Restaurants, offices and light factories lose staff hours to carrying trays and parts along the same indoor routes. They want a shelved delivery robot with a touchscreen that takes goods from one point to another by itself. Staff load it from either side and send it off at the screen. It shares gangways with the public, so it must see people, furniture and the floor ahead, show its presence with lights, and have an emergency stop within a standing person's reach. If its battery is flat, one person must be able to push it away.

We are a specialist maker and sell through dealers, who install and repair the robots on site with hand tools. We expect 600 a year. It is a middle-priced product: cost matters, but so does a clean look with no cables showing.

| Need | Target or limit |
|---|---|
| Payload | 80 kg on four shelves, 20 kg each |
| Each shelf takes | a 530 x 325 mm tray, loaded 150 mm high |
| Empty mass | 50 kg |
| Width, height | at most 560 mm, 1,400 mm |
| Turning on the spot | within a 1,000 mm circle |
| Speed, loaded | at least 1.0 m/s |
| Ramps, loaded | climb 7°, and stand on it with the power dead |
| Door sills | 15 mm |
| Running time | 10 h of mixed duty, averaging 36 W |
| Supply | 25.6 V nominal |
| Our charging dock | 29.2 V, 4 A; two level contact strips 34 mm apart, centred 108 mm above the floor, infrared beacon midway |
| Protection | IP43 |

# The design

I start with the weight, because it sets the drive. 80 kg of goods on a robot of 50 to 60 kg makes about 137 kg. I size for an 8° ramp, to have something in hand over the 7° asked. There gravity pulls back with 137 x 9.81 x sin 8° = 187 N. The turning circle rules out steered axles, so I put two driven wheels on the middle line, 410 mm apart, and casters at the corners.

**Keeping the driven wheels loaded**

With four casters 570 mm apart on a rigid frame, the driven wheels hang at the foot of a ramp: 285 x tan 8° / 2 = 20 mm in the air. Sprung driving arms would follow the floor, but their force ignores the payload. At a friction of 0.5 the ramp needs 187 / 0.5 = 374 N on the driven pair. Springs that strong would carry two thirds of the empty robot's 560 N, and leave too little on the casters to keep it upright.

So I equalise the wheels with levers and no springs. On each side a rocker carries the driven wheel 200 mm ahead of its pivot and the rear caster's stem 85 mm behind it. A second lever carries the front caster and presses on the rocker's toe through a rubber buffer. On a level floor the driven pair then takes more than a third of the weight, loaded or empty. Up 8° I estimate 400 N on it, as the drive's pull at the floor, 90 mm under the pivot, unloads the wheels a little; so the tyres need a friction of 187 / 400 = 0.47, or about 0.52 with the casters' rolling resistance. Rubber bumpers stop the rocker after 5.2° of rise and 5.7° of drop.

Rockers and levers are milled from 25 mm 6061 plate. For hard braking I reckon with 300 N on a driven wheel. Beside the hub, some 170 mm from the axle, the rocker is 18 mm deep: 51 N m / 1,350 mm³ = 38 MPa, which leaves room for knocks. The pivots are bronze bushes on two 20 mm square C45 cross bars under the chassis plate.

A 15 mm sill is hard on 75 mm casters. I add a bought sprung wheel at the front, 3 mm off the floor, which meets the sill first.

**Drive and energy**

A geared motor beside each wheel would take width from the electronics. I choose 170 mm hub motors, direct drive, rated at 8.5 N m and 17 N m at peak. On 7° each needs 164 N x 0.085 m / 2 = 7.0 N m, plus about 1.1 N m for rolling resistance at 2%. On 8° the sum is 9.1 N m, which is for short climbs only. At 810°/s they give 1.2 m/s.

Each has a spring-applied 12 N m brake: 24 N m together against 16 N m on 8°. A small reserve battery and a latching switch free the brakes when the main pack is flat, and the same switch keeps the drives dead.

A 25.6 V, 15 Ah lithium iron phosphate pack holds 384 Wh, or 10.7 h at 36 W. It slides in from the rear behind a screwed door.

**Shelves open to both sides**

Posts at the shelf corners would stand in the way of trays. I put one flat column at the front and one at the rear, 620 mm apart, which leaves both long sides free. Each column is two 20 x 40 mm slotted aluminium profiles inside an extruded sleeve. The sleeve hides the cables and holds a light strip in each edge.

The shelves are 3 mm 5052 sheet, 190 mm apart. Steel of 1.5 mm would weigh 11.8 kg/m² instead of 8.0, and its floor would be under half as stiff between the lips. Bent lips 13 mm high keep the sag under 200 N to about 2.4 mm, even if the ends are taken as free to turn; flat sheet would sag about 8 mm.

**A tower that lifts off**

Dealers must reach the electronics without taking the shelves apart. So deck, columns, shelves and head form one tower on a welded steel deck frame. It sits on four hexagonal aluminium posts with pointed spigots, directly above the cross bars, and four M6 screws hold it from the sides. They are reached through the 18 mm gap between base and deck, where the lidar also looks out. The price is that each front post, and the connector between base and deck, hides 8 to 9° of the lidar's view, to the side and rear.

A blind-mate connector under the deck joins the tower's harness as it is set down. From there the leads run inside the deck and up the columns. Motor leads have slack loops under the 6 mm chassis plate and rise through split grommets.

Boards and battery lie between two sheet bulkheads, with a seal at each seam. Wheels and posts stay outside this bay.

**Covers and head**

At 600 a year, injection tools for a skirt 740 mm long would be hard to pay back. Skirt and deck cover are vacuum formed in ABS, with a 3 mm wall and 3° of draft, then routed. Four oval inserts sit in the skirt's sides. The smaller shells, for head, camera pod and rear cap, need bosses, ribs and thin edges, so they are injection moulded. Brackets are laser cut and bent, which needs no tools of their own.

The screen leans back 23° for a standing reader. The stop button's top is the highest point, at 1,240 mm. Its two contacts each open one of two drive relays, and either one closes the brakes. Two depth cameras sit in a pod under the head, one looking ahead and one at the floor. I buy lidar, cameras, screen, computer, motor driver, casters and connectors.

**Order of building**

The axles are built on the bench and fitted under the plate. Bulkheads, posts and electronics go on from above and are wired while all lies open, and the skirt is lowered over them. The tower is built separately. Its rear column slides up to the shelves in slotted holes and is tightened last, so length errors do not strain the shelves. For service the tower comes off first, then the skirt.

**Checking against the brief**

- Payload: 20 kg spread on a shelf is met by calculation: 200 N x 620 mm / 8 = 15.5 N m gives about 43 MPa in the lips, against a yield of 193 MPa. A 300 N lean on one side edge comes close to yield by my estimate, and must be tested; if the edge stays bent, the lips must be higher.
- Tray: met; 494 x 608 mm clear inside, and 177 mm over the lip.
- Mass: missed. The parts add up to about 57 kg; columns and shelves are 20 kg of that. Thinner shelves could yield; will the buyer take 57 kg, and up to 6 kg more for pack and base, all that the motors can still carry up 7°?
- Width and height: met, 501 and 1,240 mm.
- Turning circle: met, about 870 mm, set by the head's lower corners.
- Speed: met, 1.2 m/s on the level; down ramps it must keep to 0.6 m/s, short of the 1.0 m/s asked, and the buyer has yet to be asked about that.
- Ramp: on 7° each motor gives 8.1 of its rated 8.5 N m, and nearly all of it with 6 kg more, so the motors' heat on a long ramp is to be tested; the brakes are met. Grip is to be tested, since a wet floor may not give the friction. If it slips, it needs softer, grooved tyres and, as these roll harder, the heat test again. On an 8° climb I estimate that the centre of an 80 kg load may lie at most 230 mm behind the middle.
- Sill: to be tested. I expect it to cross at about 0.5 m/s, but not from a standstill. If stopped there, it creeps back and takes a run; astride the sill that run is under 285 mm long, and is to be tested too. If it fails, the casters must be larger.
- Running time: missed over the pack's life. A new pack gives 10.7 h at 36 W from full to empty; once it has lost about 6% of its capacity, it falls short. It must grow to 18 Ah, enough until a fifth is lost; the larger base named below must make room for it. Steady driving under full load gives about 6 h by estimate.
- Supply and dock: met; contacts 34 mm apart, centred at 108 mm, with the receiver between them.
- Pushing it with a flat battery: met on the level by the reserve, for about half an hour (0.6 Ah at 1 A); loaded, it rolls at about 27 N. On a 7° ramp 164 N pulls it downhill once the brakes are free, so how one person holds it there must be worked out.
- IP43: to be tested.
- Seeing people, furniture and the floor: not shown; the cameras' fields of view and the lidar's blind sectors must be worked out together.
- Lights: to be tested; the strips face sideways, and if they show too little from ahead, the front needs its own.
- Emergency stop: met, at chest height.
- Hand tools: met for tower and skirt, each held by four hex socket screws; two people lift the tower.
- Cost: not costed; the parts must be priced before release.

The tall, light tower is the other weak spot. I estimate that a 70 N pull at the screen lifts the rear casters of the empty robot, and a 100 N push lifts the front ones. Someone could pull it over, so wheels, casters and the arms' pivots must all stand further out, in proportion, on a larger base within the width and turning circle still free; the frame rests on the pivots, so moving the casters alone would not help. How far, and whether that room is enough, is to be worked out for pulls from every side and emergency stops when empty. Neither this base nor the 18 Ah pack is in the model that follows yet; the base, the wet grip, the emergency stop and the flat-battery push on a ramp, the sight of people and floor, and the parts' prices hold up its release. Full motor braking with 80 kg, 400 N / 137 kg = 2.9 m/s², is about where the rear casters lift; the nose then sinks onto the front wheel. So the driver must be set to cap braking at 1.2 m/s², and then needs 0.6 m to stop. Down a 7° ramp that would ask 137 x 2.4 = 329 N of tyres that carry at least 430 N by my estimate, so there it must keep to 0.6 m/s and brake at 0.3 m/s²: 205 N, about the grip of the 8° climb, and again 0.6 m. The dealer marks the ramps in its map. The emergency stop bypasses these limits: the brakes pull with 24 N m / 0.085 m = 282 N, or 2.1 m/s² with 80 kg on the level. Down the ramp that asks a friction of up to 282 / 430 = 0.66, so the wheels may skid, which is to be tested and may call for the softer tyres too.

design.py (build123d, millimetres) builds the pieces and their assembly, and ends with product, the parts list, where each made piece names the folder of its shop programs. Part 1 of 4:

FILE: design.py
"""Four-shelf indoor delivery robot: 80 kg payload, two braked hub motors and four casters on equalised rockers. It faces -y; +x is its left."""

import functools
from math import asin, atan2, cos, degrees, hypot, radians, sin, tan

from build123d import *


# Skirt
BASE_W, BASE_L, BASE_R, HEIGHT = 500, 740, 85, 1240
SKIRT_Z, SHOULDER_Z, SKIRT_TOP, SHOULDER_IN = 72, 184, 220, 30
SHOULDER_R, RIM_R = 12, 8
FORM_DRAFT, FORM_WALL = 3, 3  # the walls lean so that they leave the forming tool
OVAL_Y, OVAL_Z, OVAL_W, OVAL_H, OVAL_LAP = 104, 138, 28, 86, 5
SONAR_Z, SONAR_PITCH, SONAR_D = 165, 32, 18
DOCK_Z, DOCK_EYE_D = 108, 10
CONTACT_L, CONTACT_W, CONTACT_T, CONTACT_PITCH, CONTACT_SCREWS = 80, 8, 10, 34, 50
CONTACT_PROUD = 2.5
PANEL_PITCH, KEY_D, KEY_FLATS, SOCKET_D = 45, 19, 16, 16  # key, charge socket and brake release on the rear shoulder
PANEL_SEAL_T, BEZEL_GAP = 1.5, 1.2  # a rubber washer under each bezel, squeezed by a fifth
DOORWAY, DOOR, DOOR_Z, DOOR_T, DOOR_GAP, DOOR_SCREWS, RIVET_NUT_D = (240, 62, 4.5), (290, 94, 8), 136.5, 3, 1, (270, 50), 6
DOOR_TOP_SCREWS = 120, 40  # pitch and height of the two screws that hold the door's upper edge on its gasket
GASKET, GASKET_WINDOW, GASKET_T = (256, 70, 8), (242, 62, 5), 1.5 * DOOR_GAP

# Deck
DECK_W, DECK_L, DECK_R, DECK_Z, DECK_TOP, DECK_EDGE_R = 450, 712, 75, 238, 274, 6
MAT_W, MAT_L, MAT_R, MAT_T = 420, 616, 45, 1.5
COVER_SCREW_Y = 330  # a black screw on each side of each column

# Columns
COLUMN_Y, COLUMN_W, COLUMN_D, COLUMN_SIDE, COLUMN_FLAT, COLUMN_WALL = 310, 230, 38, 34, 140, 2.5
COLUMN_TOP, SLEEVE_GAP = 1030, 0.6  # the sleeves end short, so that the head bears on the uprights
SLEEVE_L = COLUMN_TOP - DECK_TOP - SLEEVE_GAP
LIGHT_Y, LIGHT_W, LIGHT_DEEP, LIGHT_LIP, LIGHT_BARB = 14, 17, 7, 4.5, 0.5
LED_Z, LED_L, LED_PITCH, LED_LEAD_Z, LED_LEAD_D = 296, 730, 33, 286, 12
GUIDE_RIB, GUIDE_PLAY = (2, 4), 0.4  # ribs inside the sleeve, either side of each upright
CAP_EDGE, CAP_RISE, CAP_EDGE_R = 12, 12, 2
CAP_WALL, CAP_RIB, CAP_RIB_DRAFT, CAP_SPIGOT = 2.2, 1.4, 0.5, 6
CAP_NOTCH_Z, CAP_NOTCH_DEEP = 1.5, 0.7

# Shelves
SHELF_W, SHELF_L, SHELF_R, SHELF_T, RELIEF, SHELF_TIP_R = 500, 2 * COLUMN_Y, 42, 3, 10, 2
SHELF_Z, SHELF_PITCH, SHELVES = 298, 190, 4
LIP_L, LIP_H, FLANGE_L, FLANGE_H, FLANGE_FLAT, SHELF_SCREW_UP = 450, 13, 390, 21, 290, 15
SHELF_LEVELS = [SHELF_Z + k * SHELF_PITCH for k in range(SHELVES)]
COLUMN_SCREW_Z = SHELF_Z + 1.5 * SHELF_PITCH + SHELF_SCREW_UP
EDGE_BREAK = 0.3  # the router takes this off the cut edges of shelves and sleeves before they are coated

# Head: its own x runs across, y up the screen and z out of the glass
HEAD_W, HEAD_H, HEAD_R, HEAD_D, HEAD_SEAM, HEAD_WALL, HEAD_LEAN = 322, 185, 20, 52, 44, 2.5, 23
HEAD_Y, HEAD_Z = -371, 1127
GLASS_W, GLASS_H, GLASS_T, LCD_W, LCD_H, LCD_T = 315, 178, 1.1, 230, 148, 6
TAPE, TAPE_R, TAPE_WINDOW, TAPE_WINDOW_R, TAPE_T = (GLASS_W - 2, GLASS_H - 2), 16, (LCD_W + 6, LCD_H + 6), 4, 0.6
HEAD_SCREWS, HEAD_BOSS_Z = (286, 144), -16
NECK_END, NECK_FLARE = 78, 5.5  # the back cover's wedge dies out this far up the screen
NECK_MOUTH_R = 3  # where the wedge opens into the cover's tray
STOP_X, STOP_Y, STOP_SEAT_Z, STOP_D, STOP_DEEP = 80, -313, 1212, 16, 34
COLLAR_D, COLLAR_BORE, COLLAR_T, COLLAR_SEAT = 33, 27, 2.5, 30  # the bore takes a 19 mm socket
COLLAR_HOLE, COLLAR_KEY = STOP_D + 0.2, (1.7, 17.9)  # keyed 16 mm panel hole to IEC 60947-5-1
BUTTON_AT, BUTTON_D, MICROPHONE_AT, MICROPHONE_D = (-32, -20), 12, (-28, -38), 2.5
PORT_AT, PORT_COVER = (-2, -20), (40, 16)
PORT_SLOT, PORT_DEEP = (34, 10), 16  # a service socket under the cover

# Camera pod: its own y runs up from its tip, z forward from the column
POD_Z, POD_W, POD_H, POD_OUT, POD_CHIN, POD_LEAN, POD_WALL, POD_R = 917, 122, 105, 64, 51, 12, 2.2, 4
POD_TIP, POD_DRAFT = 5, 3
WINDOW_W, WINDOW_H, WINDOW_T, SLIT_W, SLIT_H, SLIT_DOWN = 104, 42, 1, 76, 10, 20
MOULD_DRAFT = 1
CORNER_R, ROOT_R = 1.3, 0.6  # in rear cap and head cover: between two walls, and at the roots of ribs and bosses

# Running gear
WHEEL_D, WHEEL_W, TRACK, SHAFT_D, SHAFT_FLAT = 170, 45, 410, 16, 6.5
AXLE_Z = WHEEL_D / 2
CASTER_X, CASTER_Y, CASTER_D, CASTER_H, CASTER_TRAIL = 165, 285, 75, 100, 25
CASTER_TYRE, CASTER_TWIN, STEM_D, STEM_L = 21, 44, 12, 25
CLIMBER_Y, CLIMBER_LIFT, CLIMBER_W, CLIMBER_PLATE, CLIMBER_PLATE_T, CLIMBER_HOLES = -326, 3, 24, (72, 60), 4, (56, 44)
# The climbing wheel's spring is preloaded above the wheel's share of the weight, and gives 8 mm only to the knock of a sill
CLIMBER_PLATE_Y, CLIMBER_ARM, CLIMBER_CRANK, CLIMBER_CHEEK, CLIMBER_BOSS, CLIMBER_SWING = -260, (50, 10), 28, 3, 7, 9
CLIMBER_SPRING_D, CLIMBER_SPRING_L, CLIMBER_SPRING_FREE = 20, 33, 40

# Chassis and deck frame
CHASSIS_Z, CHASSIS_T, CHASSIS_IN, EDGE_SEAL, EDGE_SEAL_Y = CASTER_H, 6, 12, 10, 120
FLOOR_Z = CHASSIS_Z + CHASSIS_T
WELL_X, WELL_FRONT, WELL_REAR, TONGUE_Y, TAIL_WINDOW_X, TAIL_WINDOW_Y, SWIVEL_WINDOW_D = 138, -118, 104, 62, 184, 174, 54
POST_X, POST_Y, POST_FLATS, POST_THREAD, POST_HOLE = 138, 200, 19, 20, 24
POSTS = [(s * POST_X, t * POST_Y) for t in (-1, 1) for s in (1, -1)]
SPIGOT_D, SPIGOT_L, SPIGOT_TIP, SPIGOT_CONE, SPIGOT_HOLE, POST_SHOULDER, POST_CONE = 9, 22, 3, 6, 10, 15, (23, 7)
LUG_W, LUG_H, LUG_T, LUG_SLOT, LUG_EDGE, LUG_SCREW_Z, LUG_WINDOW = 24, 40, 3, 8.5, 7, 231, (28, 27, 2)
PILLAR_FLATS, PILLAR_THREAD, PILLAR_SPIGOT = 13, 12, 7
PILLARS = [(s * 195, t * 195) for s in (1, -1) for t in (1, -1)]
RAIL, RAIL_WALL, RAIL_L = 25, 2, 694
LUG_X = POST_X + POST_FLATS / 2
RAIL_X = LUG_X - RAIL / 2  # a rail's outer side is flush with its posts' flats
RAIL_TOP = DECK_TOP - FORM_WALL
DECK_PLATE_T, DECK_PLATE_IN = 1, 6
DECK_PLATE_Z = RAIL_TOP - RAIL - DECK_PLATE_T
FOOT_L, FOOT_W, FOOT_T, FOOT_Y, FOOT_SLOT = 2 * RAIL_X - RAIL, 58, 8, 317, 9
LOOM_SLOT, LED_DROP_X, LED_DROP_D, LIGHT_PLUG, LIGHT_PLUG_Y = (44, 14), 95, 14, (10, 26, 6), 260

# Two bulkheads shut the wheels out of the bay between them
BAY_X, BULKHEAD_T, BULKHEAD_FLANGE, BULKHEAD_LOBE, BULKHEAD_SCREW_X, BULKHEAD_SCREW_YS = 122.5, 1.5, 15, 22, 131.5, (40, 155, 325)
TRIM_W, TRIM_GRIP, TRIM_BULB, TRIM_GAP = 7, 6, 4.2, 3
BEAD_W, BEAD_H = 2, 4
MOTOR_LEAD_X, MOTOR_LEAD_Y, MOTOR_LEAD_HOLE = 102, -76, 28  # passes the motor's 20 x 10 plug
MOTOR_LEAD, BRAKE_LEAD, LEAD_GRIP = (6, -3), (2.5, 5), 0.4  # each lead's diameter, and its place in the grommet
POST_Z = FLOOR_Z + BULKHEAD_T
POST_L, PILLAR_L = RAIL_TOP - RAIL - POST_Z, SKIRT_TOP - FLOOR_Z

# Uprights: 20 x 40 profile with 6 mm slots
UPRIGHT_X, UPRIGHT_W, UPRIGHT_D, SLOT_PITCH = 60, 40, 20, 20
SLOT_MOUTH, SLOT_LIP, SLOT_W, SLOT_DEEP, UPRIGHT_BORE, UPRIGHT_THREAD = 6.2, 1.8, 11, 6, 5, 15
UPRIGHT_Y, UPRIGHT_L = COLUMN_Y + COLUMN_WALL + UPRIGHT_D / 2, COLUMN_TOP - RAIL_TOP
SLOT_XS = [s * UPRIGHT_X + t * SLOT_PITCH / 2 for s in (1, -1) for t in (1, -1)]
NUT_STRIP_W, NUT_STRIP_T, NUT_STRIP_L = 8, 2.5, 620

# On each side a rocker carries drive wheel and rear caster, and a lever carries the front caster and bears on the rocker's toe.
BAR, BAR_SCREW_X, BAR_DOWEL_X, DOWEL_D, BAR_THREAD = 20, 110, 90, 6, 16
PIVOT_Y, PIVOT_Z = POST_Y, CHASSIS_Z - BAR / 2
ROCKER_X, ROCKER_T, ROCKER_DEEP, ROCKER_BACK, ROCKER_BELLY, HUB_R, NOSE, TAIL, TAIL_DEEP = CASTER_X, 25, 18, -7, 80, 17, 24, 18, 20
HORN_Z, HORN_DEEP, JAW_GAP = 124, 12, 12
TOE_Y, TOE, TIP_DEEP = -44, 12, 14
BUFFER_D, BUFFER_TIP, BUFFER_T, BUFFER_STUD = 20, 14, 10, 10
JOURNAL_D, BUSH_D, BUSH_L, BUSH_FLANGE, BUSH_FLANGE_T, END_PLAY = 16, 20, 10, 24, 2, 0.3
CLAMP_T, CLAMP_PITCH, CLAMP_THREAD = 10, 30, 14
BUMPER_D, BUMPER_TIP, BUMPER_T, BUMPER_OUT, LEVER_BUMPER_OUT = 20, 16.8, 5, 124, 66

# Battery, electronics and sensors
BATTERY, BATTERY_X, BATTERY_Y = (110, 320, 60), 63, 202
GUARD_L, GUARD_FOOT, GUARD_CHEEK, GUARD_STOP, GUARD_SCREW_OUT, GUARD_SCREW_PITCH, GUARD_PLAY = 250, 15, 20, (80, 58), 9, 105, 0.5
PAD, PAD_T, PAD_DROP = (90, 16, 5), 10, 17
GRIP, GRIP_Z, GRIP_LIP = (80, 25, 28), 26, 6
RESERVE, RESERVE_AT, RESERVE_SCREWS = (32, 62, 56), (97, -300), 74
SHEET_T = 2
DRIVER, DRIVER_Y, DRIVER_SCREWS = (150, 97, 31), -205, (140, 60)
TRAY_SPAN, TRAY_W, TRAY_H, TRAY_FOOT, TRAY_SCREWS = 170, 84, 50, 20, (192, 56)
CONTROLLER, CONTROLLER_SCREWS, BOARD_T, STANDOFF_L = (110, 76), (100, 66), 1.6, 10
COMPUTER, COMPUTER_X, COMPUTER_Y, COMPUTER_SCREWS = (110, 130, 42), -65, 55, (80, 154)
POWER_BOARD, POWER_X, POWER_Y, POWER_SCREWS = (120, 200), -61, 250, (94, 190)
LIDAR_Y, LIDAR_Z, LIDAR_W, LIDAR_BODY, LIDAR_D, LIDAR_TOP, LIDAR_SCREWS = -300, 165, 60, 46, 54, 241, 44
STAND_SPAN, STAND_W, STAND_H, STAND_FOOT, STAND_SCREWS = 100, 60, LIDAR_Z - FLOOR_Z, 20, (122, 36)
MATE_AT, MATE_Z, MATE_D, MATE_HOOD, MATE_BOSS, MATE_FLANGE, MATE_SCREWS = (60, -45), 205, 32, 38, 26, (50, 50, 5), (40, 40)
MATE_SPAN, MATE_W, MATE_FEET = 110, 56, (132, 36)
GROMMET_WALL = 3
ANTENNA, ANTENNA_AT = (40, 15, 2), (-75, 160)
BLOCK, DOCK_EYE_FLANGE = (94, 52, 10), (15, 2)
CAMERA, CAMERA_EARS, CAMERA_BACK = (68, 19, 14), 78, 19
CAMERA_SOCKET, CAMERA_SLOT, USB_BODY, USB_SHELL = (11, 4), (14, 8), (12, 6.5, 25), (8.3, 2.5, 6.5)  # USB Type-C
POD_SCREWS, POD_SCREW_OUT, CAMERA_TAB_Y, CAMERA_BRACKET_W, POD_ACCESS_D = 60, 20, 13, 90, 7
BRACKET_W, BRACKET_T, BRACKET_HEEL, BRACKET_TOE, BRACKET_L, BRACKET_BOSS = 200, 3, 7, 20, 90, (90, -15)
BRACKET_WINDOW, BRACKET_NOTCH, NECK_LEAD_D, NECK_SPACER_D = (36, 44, -21), 24, 19, 12
SCREEN_BOARD, SCREEN_BOARD_Y, SCREEN_BOARD_SCREWS = (100, 76), -23, (56, 60)
SPEAKER_Y, SPEAKER_D = 46, 40

# Place and height of each plug on the two boards
POWER_PLUGS = {"battery": (-38, -83, 15), "drives": (27, -91, 15), "key": (-50, 34, 22), "stop": (43, -28, 10), "dock": (-50, -49.5, 18), "socket": (-50, -26, 16),
               "computer": (-44, 78, 16), "head": (-28, 78, 16), "lidar": (32, 78, 10), "controller": (14, 20, 10), "release": (-16, -30, 10),
               "left brake": (10, -27, 10), "right brake": (10, -34.5, 10), "gauge": (-54, -72, 10), "lights": (0, 78, 10), "reserve": (-51, 9, 16)}
CONTROLLER_PLUGS = {"power": (47, 0, 10), "can": (16, 31, 10), "serial": (-34, 31, 10), "sonar": (-30, -31, 10), "dock": (30, -31, 10), "lights": (-47, 0, 10)}

CLEAR = {3: 3.4, 4: 4.5, 5: 5.5, 6: 6.6, 8: 9, 12: 13.5}  # ISO 273 medium clearance holes
CLINCH_HOLE = 4.2  # for M3 self-clinching nuts and standoffs
PITCH = {3: 0.5, 4: 0.7, 5: 0.8, 6: 1, 8: 1.25, 12: 1.75}
UP, DOWN = (Align.CENTER, Align.CENTER, Align.MIN), (Align.CENTER, Align.CENTER, Align.MAX)


def grid(w, l, at=(0, 0)):
    """The four corners of a hole pattern."""
    return [(at[0] + s * w / 2, at[1] + t * l / 2) for s in (1, -1) for t in (1, -1)]


def pair(pitch, y=0):
    return [(pitch / 2, y), (-pitch / 2, y)]


def facing(origin, z, x=(1, 0, 0)):
    return Plane(origin, x_dir=x, z_dir=z)


def bent(points, t, r):
    """The section of a sheet whose middle runs through the points, with inside radius r."""
    with BuildSketch() as section:
        with BuildLine():
            FilletPolyline(*points, radius=r + t / 2)
        trace(line_width=t)
    return section.sketch


def turned(*profile):
    """A solid of revolution about z from (diameter, z) points."""
    with BuildPart() as part:
        with BuildSketch(Plane.XZ):
            Polygon(*[(d / 2, z) for d, z in profile], align=None)
        revolve(axis=Axis.Z)
    return part.part


def ring(bore, outside, z0, z1):
    return turned((bore, z0), (outside, z0), (outside, z1), (bore, z1))


def skirt_wall(way, along, z):
    """The skirt's outer face on the side that looks that way, x level and y up."""
    way, lean = Vector(*way), radians(FORM_DRAFT)
    across = Vector(0, 0, 1).cross(way)
    reach = (BASE_W if way.X else BASE_L) / 2 - (z - SKIRT_Z) * tan(lean)
    return facing(way * reach + across * along + Vector(0, 0, z), way * cos(lean) + Vector(0, 0, sin(lean)), across)


FRONT, REAR, LEFT, RIGHT = (0, -1), (0, 1), (1, 0), (-1, 0)
HEAD = facing((0, HEAD_Y, HEAD_Z), (0, -cos(radians(HEAD_LEAN)), sin(radians(HEAD_LEAN))))
PLUMB = Vector(0, cos(radians(HEAD_LEAN)), sin(radians(HEAD_LEAN)))  # straight up, in the head's frame
NECK = facing(HEAD.to_local_coords(Vector(0, -UPRIGHT_Y, COLUMN_TOP)), PLUMB)  # the top of the front column
NECK_RIDGE = HEAD.to_local_coords(Vector(0, -COLUMN_Y, COLUMN_TOP))
NECK_SLOPE = (Vector(0, NECK_END, -HEAD_D) - NECK_RIDGE).normalized()
NECK_BACK = facing(NECK_RIDGE, NECK_SLOPE.cross(Vector(1, 0, 0)))
STOP_SEAT = facing(HEAD.to_local_coords(Vector(STOP_X, STOP_Y, STOP_SEAT_Z)), PLUMB)
POD = facing((0, -COLUMN_Y - COLUMN_D, POD_Z), (0, -1, 0))
POD_SLOPE = degrees(atan2(POD_OUT - POD_TIP, POD_CHIN))
POD_FACE = Plane((0, POD_CHIN, POD_OUT)).rotated((-POD_LEAN, 0, 0))
POD_UNDER = Plane((0, POD_CHIN, POD_OUT)).rotated((POD_SLOPE, 0, 0))
WINDOW_UP = (POD_H - POD_CHIN) / 2


# ---------------------------------------------------------------- Covers of the base

KNEE_IN = (SHOULDER_Z - SKIRT_Z) * tan(radians(FORM_DRAFT))
SHOULDER_LEAN = atan2(SHOULDER_IN - KNEE_IN, SKIRT_TOP - SHOULDER_Z)
SHOULDER = facing((0, (BASE_L - KNEE_IN - SHOULDER_IN) / 2, (SHOULDER_Z + SKIRT_TOP) / 2), (0, cos(SHOULDER_LEAN), sin(SHOULDER_LEAN)), (-1, 0, 0))
DOOR_WALL = skirt_wall(REAR, 0, DOOR_Z)
DOOR_HOLES = grid(*DOOR_SCREWS) + pair(*DOOR_TOP_SCREWS)


def skirt_levels(wall):
    """Height and inset of rim, knee and top, at that depth under the skirt's outer face."""
    lean, slope = radians(FORM_DRAFT), SHOULDER_LEAN
    knee = wall * (cos(lean) - cos(slope)) / sin(slope - lean)
    return [(SKIRT_Z, wall / cos(lean)), (SHOULDER_Z - knee, KNEE_IN + wall / cos(lean) - knee * tan(lean)),
            (SKIRT_TOP - wall, SHOULDER_IN + wall / cos(slope) - wall * tan(slope))]


@functools.cache
def skirt_body(wall=0):
    """The skirt as a solid; with a wall, the room inside it."""
    levels = skirt_levels(wall)
    with BuildPart() as body:
        for (z0, in0), (z1, in1) in zip(levels, levels[1:]):
            with BuildSketch(Plane.XY.offset(z0)):
                RectangleRounded(BASE_W - 2 * in0, BASE_L - 2 * in0, BASE_R - in0)
            extrude(amount=z1 - z0, taper=degrees(atan2(in1 - in0, z1 - z0)))
        for (z, _), radius in zip(levels[1:], (SHOULDER_R, RIM_R)):
            fillet(body.edges().filter_by(lambda e: abs(e.start_point().Z - z) + abs(e.end_point().Z - z) < 0.01), radius - wall)
    return body.part


SKIRT_TOP_HOLES = [*[(p, POST_HOLE) for p in POSTS], *[(p, PILLAR_SPIGOT + 1) for p in PILLARS], ((0, LIDAR_Y), LIDAR_D + 2 * GROMMET_WALL), (MATE_AT, MATE_D + 2 * GROMMET_WALL)]
# Side, place along it, height above the floor, width and height of each opening in the skirt's walls
SKIRT_WALL_HOLES = [
    *[(way, s * OVAL_Y, OVAL_Z, OVAL_W - 2 * OVAL_LAP, OVAL_H - 2 * OVAL_LAP) for way in (LEFT, RIGHT) for s in (1, -1)],
    *[(FRONT, x, SONAR_Z, SONAR_D + 0.6, SONAR_D + 0.6) for x, _ in pair(SONAR_PITCH)],
    *[(FRONT, 0, DOCK_Z + s * CONTACT_PITCH / 2, CONTACT_L + 1, CONTACT_W + 1) for s in (1, -1)],
    (FRONT, 0, DOCK_Z, DOCK_EYE_D + 0.6, DOCK_EYE_D + 0.6)]


@functools.cache
def shoulder_holes():
    """The two switches' holes have two flats, so that key and knob cannot turn their bodies."""
    with BuildSketch() as holes:
        with Locations(*pair(2 * PANEL_PITCH)):
            Circle((KEY_D + 0.4) / 2)
            with Locations(*pair(KEY_FLATS + 0.4 + KEY_D)):
                Rectangle(KEY_D, KEY_D, mode=Mode.SUBTRACT)
        fillet(holes.vertices().filter_by(lambda v: abs(v.Y) > 1), 2.5)
        Circle((SOCKET_D + 0.4) / 2)
    return holes.sketch


def make_skirt():
    with BuildPart() as skirt:
        add(skirt_body())
        add(skirt_body(FORM_WALL), mode=Mode.SUBTRACT)
        with BuildSketch(Plane.XY.offset(SKIRT_TOP)):
            for at, d in SKIRT_TOP_HOLES:
                with Locations(at):
                    Circle(d / 2)
        extrude(amount=-2 * FORM_WALL, mode=Mode.SUBTRACT)
        for way, along, z, w, h in SKIRT_WALL_HOLES:
            wall = skirt_wall(way, along, z)
            with BuildSketch(facing(wall.origin, way, wall.x_dir)):
                Circle(w / 2) if w == h else SlotOverall(max(w, h), min(w, h), rotation=90 * (h > w))
            extrude(amount=3 * FORM_WALL, both=True, mode=Mode.SUBTRACT)
        with BuildSketch(facing(DOOR_WALL.origin, REAR, DOOR_WALL.x_dir)):
            RectangleRounded(*DOORWAY)
        extrude(amount=3 * FORM_WALL, both=True, mode=Mode.SUBTRACT)
        with BuildSketch(DOOR_WALL):
            with Locations(*DOOR_HOLES):
                Circle(RIVET_NUT_D / 2)
        extrude(amount=2 * FORM_WALL, both=True, mode=Mode.SUBTRACT)
        extrude(SHOULDER * shoulder_holes(), 2 * FORM_WALL, both=True, mode=Mode.SUBTRACT)
    return skirt.part


def make_rear_door():
    """Behind it lie the battery, its plug and both fuses. It seats on the heads of six rivet nuts"""
    with BuildPart() as door:
        with BuildSketch():
            RectangleRounded(*DOOR)
            with Locations(*DOOR_HOLES):
                Circle(CLEAR[4] / 2, mode=Mode.SUBTRACT)
        extrude(amount=DOOR_T)
    return door.part


def make_door_gasket():
    """Soft closed-cell sponge (14 kPa at a quarter, like the pad and the edge seal), squeezed by a third"""
    with BuildPart() as gasket:
        with BuildSketch():
            RectangleRounded(*GASKET)
            RectangleRounded(*GASKET_WINDOW, mode=Mode.SUBTRACT)
        extrude(amount=GASKET_T)
    return gasket.part


def make_side_insert():
    """An oval cap whose rim goes into the skirt's slot."""
    rim_w, rim_h = OVAL_W - 2 * OVAL_LAP - 1, OVAL_H - 2 * OVAL_LAP - 1
    with BuildPart() as insert:
        with BuildSketch():
            SlotOverall(OVAL_H, OVAL_W, rotation=90)
        extrude(amount=1.5, taper=3)
        chamfer(insert.edges().group_by(Axis.Z)[-1], 0.6)
        with BuildSketch():
            SlotOverall(rim_h, rim_w, rotation=90)
        extrude(amount=-FORM_WALL - 1, taper=MOULD_DRAFT)
        with BuildSketch():
            SlotOverall(rim_h - 2.4, rim_w - 2.4, rotation=90)
        extrude(amount=-FORM_WALL - 1, taper=-MOULD_DRAFT, mode=Mode.SUBTRACT)
    return insert.part


@functools.cache
def deck_body(wall=0):
    inset = wall / cos(radians(FORM_DRAFT))
    with BuildPart() as body:
        with BuildSketch(Plane.XY.offset(DECK_Z)):
            RectangleRounded(DECK_W - 2 * inset, DECK_L - 2 * inset, DECK_R - inset)
        extrude(amount=DECK_TOP - DECK_Z - wall, taper=FORM_DRAFT)
        fillet(body.edges().group_by(Axis.Z)[-1], DECK_EDGE_R - wall)
    return body.part


COVER_SCREWS = grid(2 * RAIL_X, 2 * COVER_SCREW_Y)
COLUMN_WINDOW, COLUMN_WINDOW_Y = (2 * LED_DROP_X + LED_DROP_D, UPRIGHT_D + 3, 3), UPRIGHT_Y + 0.5


def make_deck_cover():
    with BuildPart() as cover:
        add(deck_body())
        add(deck_body(FORM_WALL), mode=Mode.SUBTRACT)
        with BuildSketch(Plane.XY.offset(DECK_TOP)):
            with Locations((0, COLUMN_WINDOW_Y), (0, -COLUMN_WINDOW_Y)):
                RectangleRounded(*COLUMN_WINDOW)
            with Locations(*COVER_SCREWS):
                Circle(CLEAR[4] / 2)
        extrude(amount=-FORM_WALL, mode=Mode.SUBTRACT)
    return cover.part


def make_deck_mat():
    with BuildPart() as mat:
        with BuildSketch():
            RectangleRounded(MAT_W, MAT_L, MAT_R)
        extrude(amount=MAT_T)
    return mat.part


# ---------------------------------------------------------------- Columns and shelves

def column_outline(inset=0, least_r=0.5):
    """y runs outward from the flat inner face; the outer face is crowned."""
    half, fall = COLUMN_W / 2, (COLUMN_D - COLUMN_SIDE) / ((COLUMN_W - COLUMN_FLAT) / 2)
    side = [(half - inset, inset), (half - inset, COLUMN_SIDE - inset * (1 - fall)), (COLUMN_FLAT / 2, COLUMN_D - inset)]
    with BuildSketch() as outline:
        Polygon(*side, *[(-x, y) for x, y in side[::-1]], align=None)
        for (_, y), radius in zip(side[::-1], (120, 7 - inset, max(2.5 - inset, least_r))):
            fillet(outline.vertices().filter_by(lambda v: abs(v.Y - y) < 0.01 and min(abs(abs(v.X) - p[0]) for p in side) < 0.01), radius)
    return outline.sketch


@functools.cache
def sleeve_section():
    """The column's extrusion, with an undercut channel for a light strip in each edge."""
    edge = COLUMN_W / 2
    with BuildSketch() as room:
        add(column_outline(COLUMN_WALL))
        with Locations((edge, 0), (-edge, 0)):
            Rectangle(2 * (LIGHT_DEEP + COLUMN_WALL), 2 * (LIGHT_Y + LIGHT_W / 2 + LIGHT_BARB + COLUMN_WALL), mode=Mode.SUBTRACT)
        fillet(room.vertices().filter_by(lambda v: v.Y < COLUMN_SIDE - 7), 0.8)
        with Locations(*pair(2 * UPRIGHT_X, COLUMN_WALL)), GridLocations(UPRIGHT_W + 2 * GUIDE_PLAY + GUIDE_RIB[0], 0, 2, 1):
            RectangleRounded(GUIDE_RIB[0], 2 * GUIDE_RIB[1], 0.8, mode=Mode.SUBTRACT)
    with BuildSketch() as section:
        add(column_outline())
        add(room.sketch, mode=Mode.SUBTRACT)
        for s in (1, -1):
            with Locations((s * edge, LIGHT_Y)):
                Rectangle(2 * LIGHT_DEEP, LIGHT_W, mode=Mode.SUBTRACT)
            with Locations((s * (edge - (LIGHT_DEEP + LIGHT_LIP) / 2), LIGHT_Y)):
                Rectangle(LIGHT_DEEP - LIGHT_LIP, LIGHT_W + 2 * LIGHT_BARB, mode=Mode.SUBTRACT)
    return section.sketch


SHELF_HOLES = [(x, z + SHELF_SCREW_UP - DECK_TOP) for z in SHELF_LEVELS for x in SLOT_XS]
COLUMN_HOLES = [(x, COLUMN_SCREW_Z - DECK_TOP) for x in SLOT_XS]
CAMERA_TAB_HOLES = pair(POD_SCREWS, POD_Z + CAMERA_TAB_Y - DECK_TOP)
CAMERA_LEAD_Z, CAMERA_LEAD_D = POD_Z + 72 - DECK_TOP, 16
CAMERA_LEAD_HOLES = pair(2 * CAMERA_SOCKET[0], CAMERA_LEAD_Z)


@functools.cache
def sleeve():
    with BuildPart() as column:
        extrude(sleeve_section(), SLEEVE_L, dir=(0, 0, 1))
        with BuildSketch(Plane.XZ):
            with Locations(*SHELF_HOLES, *COLUMN_HOLES):
                Circle(CLEAR[5] / 2)
        extrude(amount=-COLUMN_WALL, mode=Mode.SUBTRACT)
        with Locations((0, LIGHT_Y, LED_LEAD_Z - DECK_TOP)):
            Cylinder(LED_LEAD_D / 2, COLUMN_W, rotation=(0, 90, 0), mode=Mode.SUBTRACT)
    return column.part


def make_rear_sleeve():
    return sleeve()


def make_front_sleeve():
    """The camera pod's two screws are reached through the inner wall"""
    with BuildPart() as column:
        add(sleeve())
        with BuildSketch(Plane.XZ):
            with Locations(*CAMERA_TAB_HOLES):
                Circle(POD_ACCESS_D / 2)
        extrude(amount=-COLUMN_WALL, mode=Mode.SUBTRACT)
        with BuildSketch(Plane.XZ.offset(-COLUMN_D)):
            with Locations(*CAMERA_TAB_HOLES):
                Circle(CLEAR[3] / 2)
            with Locations(*CAMERA_LEAD_HOLES):
                Circle(CAMERA_LEAD_D / 2)
        extrude(amount=COLUMN_WALL, mode=Mode.SUBTRACT)
    return column.part


@functools.cache
def diffuser_section():
    """x runs outward from the column's edge; barbed legs snap behind the channel's lips."""
    half, wall, deep = LIGHT_W / 2 - 0.1, 1, LIGHT_DEEP
    side = [(0, half), (-LIGHT_LIP - 0.1, half), (-LIGHT_LIP - 0.1, half + LIGHT_BARB), (-LIGHT_LIP - 1, half + LIGHT_BARB),
            (-deep, half - 0.3), (-deep, half - 0.3 - wall), (-1.2, half - wall)]
    with BuildSketch() as section:
        Polygon(*side, *[(x, -y) for x, y in side[::-1]], align=None)
    return section.sketch


DIFFUSER_L = int(SLEEVE_L)


def make_diffuser():
    with BuildPart() as lens:
        extrude(diffuser_section(), DIFFUSER_L, dir=(0, 0, 1))
    return lens.part


@functools.cache
def cap_body(wall=0):
    radius = (COLUMN_W ** 2 / 4 + CAP_RISE ** 2) / (2 * CAP_RISE)
    with BuildPart() as body:
        extrude(column_outline(wall, CORNER_R + 0.5), CAP_EDGE + CAP_RISE + 1, dir=(0, 0, 1), taper=MOULD_DRAFT * (1 if not wall else 0.6))
        with Locations((0, 0, CAP_EDGE + CAP_RISE - radius)):
            Cylinder(radius - wall, 4 * COLUMN_D, rotation=(90, 0, 0), mode=Mode.INTERSECT)
        fillet(body.faces().sort_by(Axis.Z)[-1].edges(), CORNER_R if wall else CAP_EDGE_R)
    return body.part


CAP_RIB_XS = [s * x for s in (1, -1) for x in (35, COLUMN_W / 2 - LIGHT_DEEP - COLUMN_WALL - 1.2)]


def make_rear_cap():
    """Its cross ribs reach down into the sleeve and locate it; each light channel runs out in a notch in its end."""
    with BuildPart() as pockets:
        add(cap_body(CAP_WALL))
        with BuildSketch():
            with Locations(*[(x, COLUMN_D / 2) for x in CAP_RIB_XS]):
                Rectangle(CAP_RIB, COLUMN_D)
        extrude(amount=CAP_EDGE + CAP_RISE, taper=-CAP_RIB_DRAFT, mode=Mode.SUBTRACT)
        rib_sides = pockets.faces().filter_by(lambda f: min(abs(f.center().X - x) for x in CAP_RIB_XS) < CAP_RIB)
        fillet(rib_sides.edges().filter_by(lambda e: e.center().Z > ROOT_R), ROOT_R)
    with BuildPart() as cap:
        add(cap_body())
        add(pockets.part, mode=Mode.SUBTRACT)
        with BuildSketch():
            for x in CAP_RIB_XS:
                deep = (COLUMN_D if abs(x) < COLUMN_FLAT / 2 else COLUMN_SIDE) - 2 * (COLUMN_WALL + GUIDE_PLAY)
                with Locations((x, COLUMN_WALL + GUIDE_PLAY + deep / 2)):
                    Rectangle(CAP_RIB, deep)
        extrude(amount=-CAP_SPIGOT, taper=CAP_RIB_DRAFT)
        with BuildSketch(Plane.XY.offset(CAP_NOTCH_Z)):
            with Locations(*pair(COLUMN_W, LIGHT_Y)):
                Rectangle(2 * CAP_NOTCH_DEEP, LIGHT_W)
        extrude(amount=CAP_EDGE + CAP_RISE, taper=-MOULD_DRAFT, mode=Mode.SUBTRACT)
    return cap.part


def make_shelf():
    """A tray with low side lips; its end flanges are screwed to the columns."""
    t, bend = SHELF_T, 2 * SHELF_T
    edges = ((SHELF_L, FLANGE_L, FLANGE_FLAT, FLANGE_H, 0), (SHELF_W, LIP_L, LIP_L, LIP_H, 90))
    with BuildPart() as shelf:
        with BuildSketch():
            RectangleRounded(SHELF_W, SHELF_L, SHELF_R)
            for size, span, _, _, turn in edges:
                with PolarLocations(size / 2, 2, 90 + turn):
                    Rectangle(2 * bend, span, mode=Mode.SUBTRACT)
                    with Locations((0, (span + RELIEF) / 2), (0, -(span + RELIEF) / 2)):
                        SlotOverall(2 * bend + RELIEF + t, RELIEF, mode=Mode.SUBTRACT)  # bend reliefs, wide so that no crack starts in them
            tips = grid(SHELF_W, LIP_L + 2 * RELIEF) + grid(FLANGE_L + 2 * RELIEF, SHELF_L)
            fillet([vertices().sort_by_distance((x, y, 0))[0] for x, y in tips], SHELF_TIP_R)
        extrude(amount=t)
        for size, span, flat, high, turn in edges:
            with BuildPart(mode=Mode.PRIVATE) as flange:
                extrude(Plane.YZ * bent([(size / 2 - bend - t, t / 2), (size / 2 - t / 2, t / 2), (size / 2 - t / 2, high)], t, t), span / 2, both=True)
                if flat < span:
                    with BuildSketch(Plane.XZ):
                        Polygon((-span / 2, 0), (span / 2, 0), (span / 2, LIP_H), (flat / 2, high), (-flat / 2, high), (-span / 2, LIP_H), align=None)
                    extrude(amount=size, both=True, mode=Mode.INTERSECT)
                fillet(flange.edges().filter_by(Axis.Y).filter_by(lambda e: abs(abs(e.center().X) - span / 2) < 0.01).group_by(Axis.Z)[-1], SHELF_TIP_R)
            with PolarLocations(0, 2, turn):
                add(flange.part)
        with BuildSketch(Plane.XZ):
            with Locations(*[(x, SHELF_SCREW_UP) for x in SLOT_XS]):
                Circle(CLEAR[5] / 2)
        extrude(amount=SHELF_L, both=True, mode=Mode.SUBTRACT)
    return shelf.part


# ---------------------------------------------------------------- Head

def head_outline(inset=0):
    with BuildSketch() as outline:
        RectangleRounded(HEAD_W - 2 * inset, HEAD_H - 2 * inset, HEAD_R - inset)
    return Plane.XY.offset(-HEAD_SEAM) * outline.sketch


GLASS_SEAT_Z = -GLASS_T - TAPE_T
BEZEL_Z = GLASS_SEAT_Z - HEAD_WALL
BUTTON_SEAT, MICROPHONE_SEAT, PORT_SEAT = (
    facing((-HEAD_W / 2 + (HEAD_SEAM + z) * tan(radians(MOULD_DRAFT)), y, z), (-cos(radians(MOULD_DRAFT)), 0, sin(radians(MOULD_DRAFT))), (0, 1, 0)) for y, z in (BUTTON_AT, MICROPHONE_AT, PORT_AT))


@functools.cache
def head_shell_body():
    with BuildPart() as body:
        extrude(head_outline(), HEAD_SEAM, taper=MOULD_DRAFT)
        fillet(body.edges().group_by(Axis.Z)[-1], 2)
    return body.part


@functools.cache
def head_shell_room():
    with BuildPart() as room:
        extrude(head_outline(HEAD_WALL), HEAD_SEAM + BEZEL_Z, taper=MOULD_DRAFT)
        fillet(room.edges().group_by(Axis.Z)[-1], 1)
        extrude(head_outline(HEAD_WALL / 2), 2.2, taper=MOULD_DRAFT)  # rebate for the cover's tongue
    return room.part


@functools.cache
def head_shell_moulding():
    with BuildPart() as shell:
        add(head_shell_body())
        add(head_shell_room(), mode=Mode.SUBTRACT)
        with BuildSketch(Plane.XY.offset(GLASS_SEAT_Z)):
            RectangleRounded(GLASS_W + 0.6, GLASS_H + 0.6, HEAD_R - 3.2)
        extrude(amount=2, taper=-MOULD_DRAFT, mode=Mode.SUBTRACT)
        with BuildSketch(Plane.XY.offset(BEZEL_Z)):
            RectangleRounded(LCD_W + 4, LCD_H + 4, 3)
        extrude(amount=HEAD_WALL, taper=-3, mode=Mode.SUBTRACT)
        with Locations(*[(x, y, HEAD_BOSS_Z) for x, y in grid(*HEAD_SCREWS)]):
            Cone(3, 3.25, BEZEL_Z - HEAD_BOSS_Z, align=UP)
            Cone(1.22, 1.1, BEZEL_Z - HEAD_BOSS_Z, align=UP, mode=Mode.SUBTRACT)
    return shell.part


def make_head_shell():
    with BuildPart() as shell:
        add(head_shell_moulding())
        with Locations(STOP_SEAT):
            Cylinder(COLLAR_SEAT / 2, 22, align=DOWN, mode=Mode.SUBTRACT)
        with Locations(BUTTON_SEAT):
            Cylinder(BUTTON_D / 2 + 0.1, 8, mode=Mode.SUBTRACT)
        with Locations(MICROPHONE_SEAT):
            Cylinder(MICROPHONE_D / 2, 8, mode=Mode.SUBTRACT)
        with BuildSketch(facing(PORT_SEAT.origin, (1, 0, 0), (0, 1, 0))):
            SlotOverall(*PORT_SLOT)
        extrude(amount=2 * HEAD_WALL, both=True, mode=Mode.SUBTRACT)
    return shell.part


def make_screen_tape():
    """A frame of adhesive foam; it seals the glass and takes up the shell's growth."""
    with BuildPart() as tape:
        with BuildSketch():
            RectangleRounded(*TAPE, TAPE_R)
            RectangleRounded(*TAPE_WINDOW, TAPE_WINDOW_R, mode=Mode.SUBTRACT)
        extrude(amount=TAPE_T)
    return tape.part


@functools.cache
def head_cover_body(wall=0):
    """A shallow tray, and the wedge that stands it on the column; outside, the wedge's foot keeps square edges, flush with the column."""
    flare = radians(NECK_FLARE)
    flanks = [(NECK_RIDGE + Vector(s * COLUMN_W / 2, 0, 0), Vector(s * cos(flare), 0, 0) - PLUMB * sin(flare)) for s in (1, -1)]
    with BuildPart() as wedge:
        with Locations((0, 0, -HEAD_SEAM + 4)):
            Box(HEAD_W, 2 * HEAD_H, HEAD_D + 10, align=DOWN)
        for origin, normal in [(NECK_RIDGE, NECK_BACK.z_dir), (NECK_RIDGE, -PLUMB), *flanks]:
            split(bisect_by=Plane(origin - normal * wall, z_dir=normal), keep=Keep.BOTTOM)
        corners = wedge.edges() - wedge.edges().group_by(Axis.Z)[-1]
        fillet(corners if wall else corners.filter_by(lambda e: abs(e.tangent_at().dot(NECK_SLOPE)) > 0.99), 4 - wall)
        split(bisect_by=Plane.XY.offset(-HEAD_D + wall + 1), keep=Keep.BOTTOM)
    with BuildPart() as body:
        extrude(head_outline(wall), HEAD_D - HEAD_SEAM - wall, dir=(0, 0, -1), taper=MOULD_DRAFT)
        fillet(body.edges().group_by(Axis.Z)[0], 5 - wall)
        add(wedge.part)
        back = body.faces().filter_by(Plane.XY).sort_by(Axis.Z)[0]
        fillet(back.inner_wires()[0].edges(), NECK_MOUTH_R if wall else CORNER_R)
    return body.part


BRACKET_CORNER = NECK.from_local_coords((0, -BRACKET_TOE, HEAD_WALL + BRACKET_T / 2))
BRACKET_Z = BRACKET_CORNER.Z + BRACKET_T / 2  # front face of the head bracket
BRACKET_BOSSES = pair(2 * BRACKET_BOSS[0], BRACKET_BOSS[1])
SPEAKER_HOLES = [(6 * i, SPEAKER_Y + 6 * j) for i in range(-2, 3) for j in range(-2, 3) if abs(i * j) < 4]


@functools.cache
def head_cover_moulding():
    reach = HEAD_BOSS_Z + HEAD_D
    with BuildPart() as bosses:
        with Locations(*[(x, y, BRACKET_Z - BRACKET_T) for x, y in BRACKET_BOSSES]):
            Cone(3.5, 3, 24, align=DOWN)
        add(head_cover_body(HEAD_WALL / 2), mode=Mode.INTERSECT)
    with BuildPart() as cover:
        add(head_cover_body())
        add(head_cover_body(HEAD_WALL), mode=Mode.SUBTRACT)
        extrude(head_outline(HEAD_WALL / 2 + 0.15), 2, taper=MOULD_DRAFT)  # tongue
        extrude(head_outline(HEAD_WALL), 2, taper=-MOULD_DRAFT, mode=Mode.SUBTRACT)
        add(bosses.part)
        with Locations(*[(x, y, BRACKET_Z - BRACKET_T) for x, y in BRACKET_BOSSES]):
            Cone(1.12, 1.22, 10, align=DOWN, mode=Mode.SUBTRACT)
        with Locations(*[(x, y, -HEAD_D) for x, y in grid(*HEAD_SCREWS)]):
            Cone(5.7, 5.1, reach, align=UP)
            Cone(3.9, 3.3, reach - HEAD_WALL, align=UP, mode=Mode.SUBTRACT)
            Cylinder(3.2 / 2, reach, align=UP, mode=Mode.SUBTRACT)
        floors = [face for plane in (Plane.XY.offset(HEAD_WALL - HEAD_D), NECK_BACK.offset(-HEAD_WALL))
                  for face in cover.faces().filter_by(plane) if plane.contains(face.center(), 0.01)]
        fillet([edge for face in floors for root in face.inner_wires() for edge in root.edges() if edge.is_closed], ROOT_R)
        with Locations(*[(x, y, -HEAD_D + HEAD_WALL) for x, y in SPEAKER_HOLES]):
            Cone(1.8, 1, 20, align=DOWN, mode=Mode.SUBTRACT)
    return cover.part


def make_head_cover():
    with BuildPart() as cover:
        add(head_cover_moulding())
        with BuildSketch(NECK):
            with Locations(*[(x, 0) for x in SLOT_XS]):
                Circle((NECK_SPACER_D + 0.5) / 2)
            Circle(NECK_LEAD_D / 2)
        extrude(amount=HEAD_WALL, mode=Mode.SUBTRACT)
    return cover.part


COLLAR_MITRE = HEAD_LEAN - MOULD_DRAFT
HEAD_ROOF = facing((0, HEAD_H / 2, -HEAD_SEAM), (0, cos(radians(MOULD_DRAFT)), sin(radians(MOULD_DRAFT))))
COLLAR_L = (STOP_SEAT.origin - HEAD_ROOF.origin).dot(HEAD_ROOF.z_dir) / cos(radians(COLLAR_MITRE))
COLLAR_RIM = Plane((0, 0, COLLAR_L)).rotated((-COLLAR_MITRE, 0, 0))


def collar_room():
    with BuildPart() as room:
        with BuildSketch(Plane.XY.offset(COLLAR_T)):
            Circle(COLLAR_BORE / 2)
        extrude(amount=2 * COLLAR_L, taper=-MOULD_DRAFT)
    return room.part


def make_stop_collar():
    """A mitred cup whose spigot is bonded in the head's roof; its floor is the level panel that the stop button is keyed in."""
    key_w, key_to = COLLAR_KEY
    with BuildPart() as collar:
        with BuildSketch():
            Circle(COLLAR_D / 2)
        extrude(amount=2 * COLLAR_L, taper=-MOULD_DRAFT)
        fillet(collar.edges().group_by(Axis.Z)[0], 1.5)
        split(bisect_by=COLLAR_RIM, keep=Keep.BOTTOM)
        Cylinder((COLLAR_SEAT - 0.2) / 2, 3 * COLLAR_L, align=UP)
        split(bisect_by=COLLAR_RIM.offset(HEAD_WALL), keep=Keep.BOTTOM)
        add(collar_room(), mode=Mode.SUBTRACT)
        with BuildSketch():
            Circle(COLLAR_HOLE / 2)
            Rectangle(key_w, key_to - COLLAR_HOLE / 2, align=(Align.CENTER, Align.MIN))
        extrude(amount=COLLAR_T, mode=Mode.SUBTRACT)
    return collar.part


# ---------------------------------------------------------------- Camera pod

@functools.cache
def pod_body(wall=0):
    side, top = radians(POD_DRAFT), radians(MOULD_DRAFT)
    faces = [(POD_FACE.origin, POD_FACE.z_dir), (POD_UNDER.origin, POD_UNDER.z_dir), (Vector(0, POD_H, 0), Vector(0, cos(top), sin(top))),
             *[(Vector(s * POD_W / 2, 0, 0), Vector(s * cos(side), 0, sin(side))) for s in (1, -1)]]
    with BuildPart() as body:
        with Locations((0, POD_H / 2, -4 * POD_R)):
            Box(2 * POD_W, 2 * POD_H, 2 * POD_OUT, align=UP)
        for origin, normal in faces:
            split(bisect_by=Plane(origin - normal * wall, z_dir=normal), keep=Keep.BOTTOM)
        fillet(body.edges() - body.edges().group_by(Axis.Z)[0], POD_R - wall)
        split(bisect_by=Plane.XY, keep=Keep.TOP)
        split(bisect_by=Plane((0, wall, 0), z_dir=(0, -cos(side), sin(side))), keep=Keep.BOTTOM)
    return body.part


POD_ROOF = facing((0, POD_H, 0), (0, cos(radians(MOULD_DRAFT)), sin(radians(MOULD_DRAFT))))
POD_ROOF_HOLES = pair(POD_SCREWS, -POD_SCREW_OUT)
SLIT_AT = POD_UNDER.from_local_coords((0, -SLIT_DOWN, 0))


@functools.cache
def pod_moulding():
    sunk = WINDOW_T - 0.2
    with BuildPart() as pod:
        add(pod_body())
        add(pod_body(POD_WALL), mode=Mode.SUBTRACT)
        with BuildSketch(POD_FACE.offset(-sunk)):
            with Locations((0, WINDOW_UP)):
                RectangleRounded(WINDOW_W + 0.6, WINDOW_H + 0.6, 4.3)
        extrude(amount=sunk, taper=-POD_LEAN - 3, mode=Mode.SUBTRACT)
        for at, w, h in ((POD_FACE.from_local_coords((0, WINDOW_UP, 0)), WINDOW_W - 14, WINDOW_H - 14), (SLIT_AT, SLIT_W, SLIT_H)):
            with BuildSketch(Plane(at).offset(-12)):
                RectangleRounded(w, h, 3)
            extrude(amount=24, taper=-MOULD_DRAFT, mode=Mode.SUBTRACT)
    return pod.part

def make_camera_pod():
    with BuildPart() as pod:
        add(pod_moulding())
        with BuildSketch(POD_ROOF):
            with Locations(*POD_ROOF_HOLES):
                Circle(CLEAR[3] / 2)
        extrude(amount=-POD_WALL, mode=Mode.SUBTRACT)
    return pod.part


def pane(w, h):
    with BuildPart() as window:
        with BuildSketch():
            RectangleRounded(w, h, 4)
        extrude(amount=WINDOW_T)
    return window.part


def make_front_window():
    return pane(WINDOW_W, WINDOW_H)


def make_floor_window():
    return pane(SLIT_W + 12, SLIT_H + 16)


# ---------------------------------------------------------------- Chassis and deck frame

CASTERS = [(s * CASTER_X, t * CASTER_Y) for t in (-1, 1) for s in (1, -1)]
CLIMBER_STUDS = grid(*CLIMBER_HOLES, (0, CLIMBER_PLATE_Y))
BAR_SCREWS, BAR_DOWELS, BAR_SINK = grid(2 * BAR_SCREW_X, 2 * PIVOT_Y), grid(2 * BAR_DOWEL_X, 2 * PIVOT_Y), 13.6
MOTOR_LEAD_HOLES = pair(2 * MOTOR_LEAD_X, MOTOR_LEAD_Y)
BULKHEAD_HOLES = [(BULKHEAD_SCREW_X, s * y) for y in BULKHEAD_SCREW_YS for s in (1, -1)]
GUARD_X, GUARD_Y = BATTERY[0] / 2 + GUARD_PLAY + SHEET_T, (GUARD_L - BATTERY[1]) / 2 + 12
GUARD_HOLES = [(-GUARD_X - GUARD_SCREW_OUT, GUARD_Y + k * GUARD_SCREW_PITCH) for k in (-1, 0, 1)]
# The M4 screws of each thing that stands on the plate
FLOOR_HOLES = {"bulkheads": [(s * x, y) for s in (1, -1) for x, y in BULKHEAD_HOLES], "lidar": grid(*STAND_SCREWS, (0, LIDAR_Y)), "driver": grid(*DRIVER_SCREWS, (0, DRIVER_Y)),
               "controller": grid(*TRAY_SCREWS, (0, DRIVER_Y)), "computer": grid(*COMPUTER_SCREWS, (COMPUTER_X, COMPUTER_Y)), "socket": grid(*MATE_FEET[::-1], MATE_AT),
               "guard": [(BATTERY_X + x, BATTERY_Y + y) for x, y in GUARD_HOLES], "reserve": [(RESERVE_AT[0], RESERVE_AT[1] + y) for y, _ in pair(RESERVE_SCREWS)]}
FLOOR_SCREWS = [at for places in FLOOR_HOLES.values() for at in places]
POWER_BOARD_HOLES = grid(*POWER_SCREWS) + pair(POWER_SCREWS[0])
POWER_HOLES = [(POWER_X + x, POWER_Y + y) for x, y in POWER_BOARD_HOLES]


def chassis_outline(grow=0):
    """It follows the skirt, and steps round the contact block."""
    inset = CHASSIS_IN - grow
    with BuildSketch() as outline:
        RectangleRounded(BASE_W - 2 * inset, BASE_L - 2 * inset, BASE_R - inset)
        with Locations((0, inset - BASE_L / 2)):
            RectangleRounded(BLOCK[0] + 1.6 * EDGE_SEAL - 2 * grow, 2 * BLOCK[2] + 1.5, EDGE_SEAL + 0.2 - grow, mode=Mode.SUBTRACT)
    return outline.sketch


def chassis_blank():
    """Each side is cut away for the wheel, but for the tongue that stops the rocker; the tails of rocker and lever rise through windows."""
    inner, outer = ROCKER_X - ROCKER_T / 2 - 3, ROCKER_X + ROCKER_T / 2
    with BuildSketch() as window:
        with Locations((inner, TAIL_WINDOW_Y)):
            RectangleRounded(TAIL_WINDOW_X - inner, CASTER_Y - TAIL_WINDOW_Y, 4, align=Align.MIN)
        with Locations(CASTERS[2]):
            Circle(SWIVEL_WINDOW_D / 2)
        mirror(about=Plane.XZ)
    with BuildSketch() as well:
        Polygon((BASE_W, WELL_FRONT), (BASE_W, WELL_REAR), (outer, WELL_REAR), (outer, TONGUE_Y), (WELL_X, TONGUE_Y), (WELL_X, WELL_FRONT), align=None)
        fillet(well.vertices(), 4)
        add(window.sketch)
        mirror(about=Plane.YZ)
    with BuildPart() as plate:
        with BuildSketch():
            add(chassis_outline())
            add(well.sketch, mode=Mode.SUBTRACT)
            for places, d in ((POSTS, CLEAR[8]), (MOTOR_LEAD_HOLES, MOTOR_LEAD_HOLE)):
                with Locations(*places):
                    Circle(d / 2, mode=Mode.SUBTRACT)
            with Locations(*BAR_DOWELS[2:]):
                SlotOverall(DOWEL_D + 3, DOWEL_D + 0.2, mode=Mode.SUBTRACT)
        extrude(amount=CHASSIS_T)
    return plate.part


def make_chassis_plate():
    with BuildPart() as plate:
        add(chassis_blank())
        with BuildSketch():
            for places, d in ((PILLARS, CLEAR[4]), (BAR_DOWELS[:2], DOWEL_D + 0.05), (CLIMBER_STUDS, 6), (FLOOR_SCREWS, 4), (POWER_HOLES, 3)):
                with Locations(*places):
                    Circle(d / 2)
        extrude(amount=CHASSIS_T, mode=Mode.SUBTRACT)
        with Locations(*[(x, y, CHASSIS_T) for x, y in BAR_SCREWS]):
            CounterSinkHole(CLEAR[6] / 2, BAR_SINK / 2, CHASSIS_T, 90)
    return plate.part


def skirt_section(wall):
    """The skirt's long section above the chassis plate, at that depth under its outer face."""
    side = [(BASE_L / 2 - inset, z - FLOOR_Z) for z, inset in skirt_levels(wall)]
    with BuildSketch() as section:
        Polygon(*side, *[(-y, z) for y, z in side[::-1]], align=None)
        for (_, z), radius in zip(side[1:], (SHOULDER_R, RIM_R)):
            fillet(section.vertices().filter_by(lambda v: abs(v.Y - z) < 0.01), max(radius - wall, 2))
        split(bisect_by=Plane.ZX, keep=Keep.TOP)
    return Plane.YZ * section.sketch


BULKHEAD_END = int(skirt_wall(REAR, 0, FLOOR_Z).origin.Y - FORM_WALL - TRIM_GAP - 0.5)


@functools.cache
def make_bulkhead():
    """Its flange has a lobe under each post; turned about, the same piece fits the other side."""
    t, wall, half, lobes = BULKHEAD_T, FORM_WALL + TRIM_GAP, BULKHEAD_END, POSTS[::2]
    with BuildPart() as bulkhead:
        extrude(Plane.XZ * bent([(POST_X + BULKHEAD_LOBE, t / 2), (BAY_X + t / 2, t / 2), (BAY_X + t / 2, SKIRT_TOP)], t, t), half, both=True)
        extrude(skirt_section(wall), BASE_W, both=True, mode=Mode.INTERSECT)
        with BuildSketch():
            with Locations((BAY_X, 0)):
                RectangleRounded(2 * BULKHEAD_FLANGE, 2 * half, 3)
            with Locations(*lobes):
                RectangleRounded(BULKHEAD_LOBE, BULKHEAD_LOBE + 4, 4)
            for places, d in ((lobes, CLEAR[8]), (BULKHEAD_HOLES, CLEAR[4])):
                with Locations(*places):
                    Circle(d / 2, mode=Mode.SUBTRACT)
        extrude(amount=SKIRT_TOP, mode=Mode.INTERSECT)
    return bulkhead.part


def blind_thread(d, depth):
    """What a drill and a tap take out below z = 0."""
    core, drilled = d - PITCH[d], depth + 3 * PITCH[d]
    return turned((0, 0), (d, 0), (d, -depth), (core, -depth), (core, -drilled), (0, -drilled - core / 2 / tan(radians(70))))


# Diameter and depth under the tip
POST_TOP = [(SPIGOT_TIP, 0), (SPIGOT_D, -SPIGOT_CONE), (SPIGOT_D, -SPIGOT_L), (POST_SHOULDER, -SPIGOT_L), (POST_CONE[0], -SPIGOT_L - POST_CONE[1])]


def make_deck_post():
    """It stays on the chassis. Its pointed spigot finds the deck's rail, which rests on its shoulder; the cone under that leads the rail's lug onto the tapped flat."""
    top = POST_L + SPIGOT_L
    with BuildPart() as post:
        with BuildSketch():
            RegularPolygon(POST_FLATS / 2, 6, major_radius=False)
        extrude(amount=top)
        add(turned((0, top), (0, 0), (POST_CONE[0], 0), *[(d, top + z) for d, z in POST_TOP[::-1]]), mode=Mode.INTERSECT)
        with Locations(Plane.YX):
            add(blind_thread(8, POST_THREAD), mode=Mode.SUBTRACT)
        with Locations((0, 0, LUG_SCREW_Z - POST_Z)):
            Cylinder(6 / 2, POST_FLATS, rotation=(90, 0, 0), mode=Mode.SUBTRACT)
    return post.part


def make_skirt_pillar():
    """Hexagon bar, tapped at both ends. Its spigot passes through the skirt, so that the screw clamps metal."""
    with BuildPart() as pillar:
        with BuildSketch():
            RegularPolygon(PILLAR_FLATS / 2, 6, major_radius=False)
        extrude(amount=PILLAR_L - FORM_WALL)
        add(turned((0, 0), (PILLAR_SPIGOT, 0), (PILLAR_SPIGOT, PILLAR_L - 0.4), (PILLAR_SPIGOT - 0.8, PILLAR_L), (0, PILLAR_L)))
        with Locations(Plane.XY.offset(PILLAR_L), Plane.YX):
            add(blind_thread(4, PILLAR_THREAD), mode=Mode.SUBTRACT)
    return pillar.part


def make_deck_plate():
    """Closes the deck from below; posts and lugs pass through it."""
    with BuildPart() as plate:
        with BuildSketch():
            RectangleRounded(DECK_W - 2 * DECK_PLATE_IN, DECK_L - 2 * DECK_PLATE_IN, DECK_R - DECK_PLATE_IN)
            with Locations(*POSTS):
                RectangleRounded(*LUG_WINDOW, mode=Mode.SUBTRACT)
            for places, d in (([MATE_AT], MATE_HOOD + 0.5), (grid(*MATE_SCREWS, MATE_AT), CLEAR[3]), ([(x, s * UPRIGHT_Y) for x in SLOT_XS for s in (1, -1)], 14)):
                with Locations(*places):
                    Circle(d / 2, mode=Mode.SUBTRACT)
        extrude(amount=DECK_PLATE_T)
    return plate.part


def make_deck_rail():
    """Square tube along y; the posts' spigots enter its lower wall, and the deck cover is screwed to the upper one."""
    with BuildPart() as rail:
        with BuildSketch(Plane.XZ):
            RectangleRounded(RAIL, RAIL, 2 * RAIL_WALL)
            RectangleRounded(RAIL - 2 * RAIL_WALL, RAIL - 2 * RAIL_WALL, RAIL_WALL, mode=Mode.SUBTRACT)
        extrude(amount=RAIL_L / 2, both=True)
        with Locations(*[(x - RAIL_X, y) for x, y in POSTS[::2]]):
            Cylinder(SPIGOT_HOLE / 2, RAIL, align=DOWN, mode=Mode.SUBTRACT)
        with Locations((0, COVER_SCREW_Y), (0, -COVER_SCREW_Y)):
            Cylinder(4 / 2, RAIL, align=UP, mode=Mode.SUBTRACT)
    return rail.part


def make_deck_lug():
    """Welded to a rail's side, it hangs into the lidar gap, where a driver reaches its screw from the side of the standing robot."""
    with BuildPart() as lug:
        with BuildSketch():
            with Locations((0, LUG_H / 2 - LUG_EDGE)):
                RectangleRounded(LUG_W, LUG_H, 3)
            SlotOverall(LUG_SLOT, CLEAR[6], mode=Mode.SUBTRACT)
        extrude(amount=LUG_T)
    return lug.part


def make_foot_plate():
    """Welded between the rails; a column's uprights stand on it, in slots that set the columns to the shelves."""
    line = UPRIGHT_Y - FOOT_Y
    with BuildPart() as plate:
        with BuildSketch():
            Rectangle(FOOT_L, FOOT_W)
            with Locations((0, line)):
                SlotOverall(*LOOM_SLOT, mode=Mode.SUBTRACT)
            with Locations(*[(x, line) for x in SLOT_XS]):
                SlotOverall(FOOT_SLOT, CLEAR[6], rotation=90, mode=Mode.SUBTRACT)
            with Locations(*pair(2 * LED_DROP_X, line)):
                Circle(LED_DROP_D / 2, mode=Mode.SUBTRACT)
        extrude(amount=FOOT_T)
    return plate.part
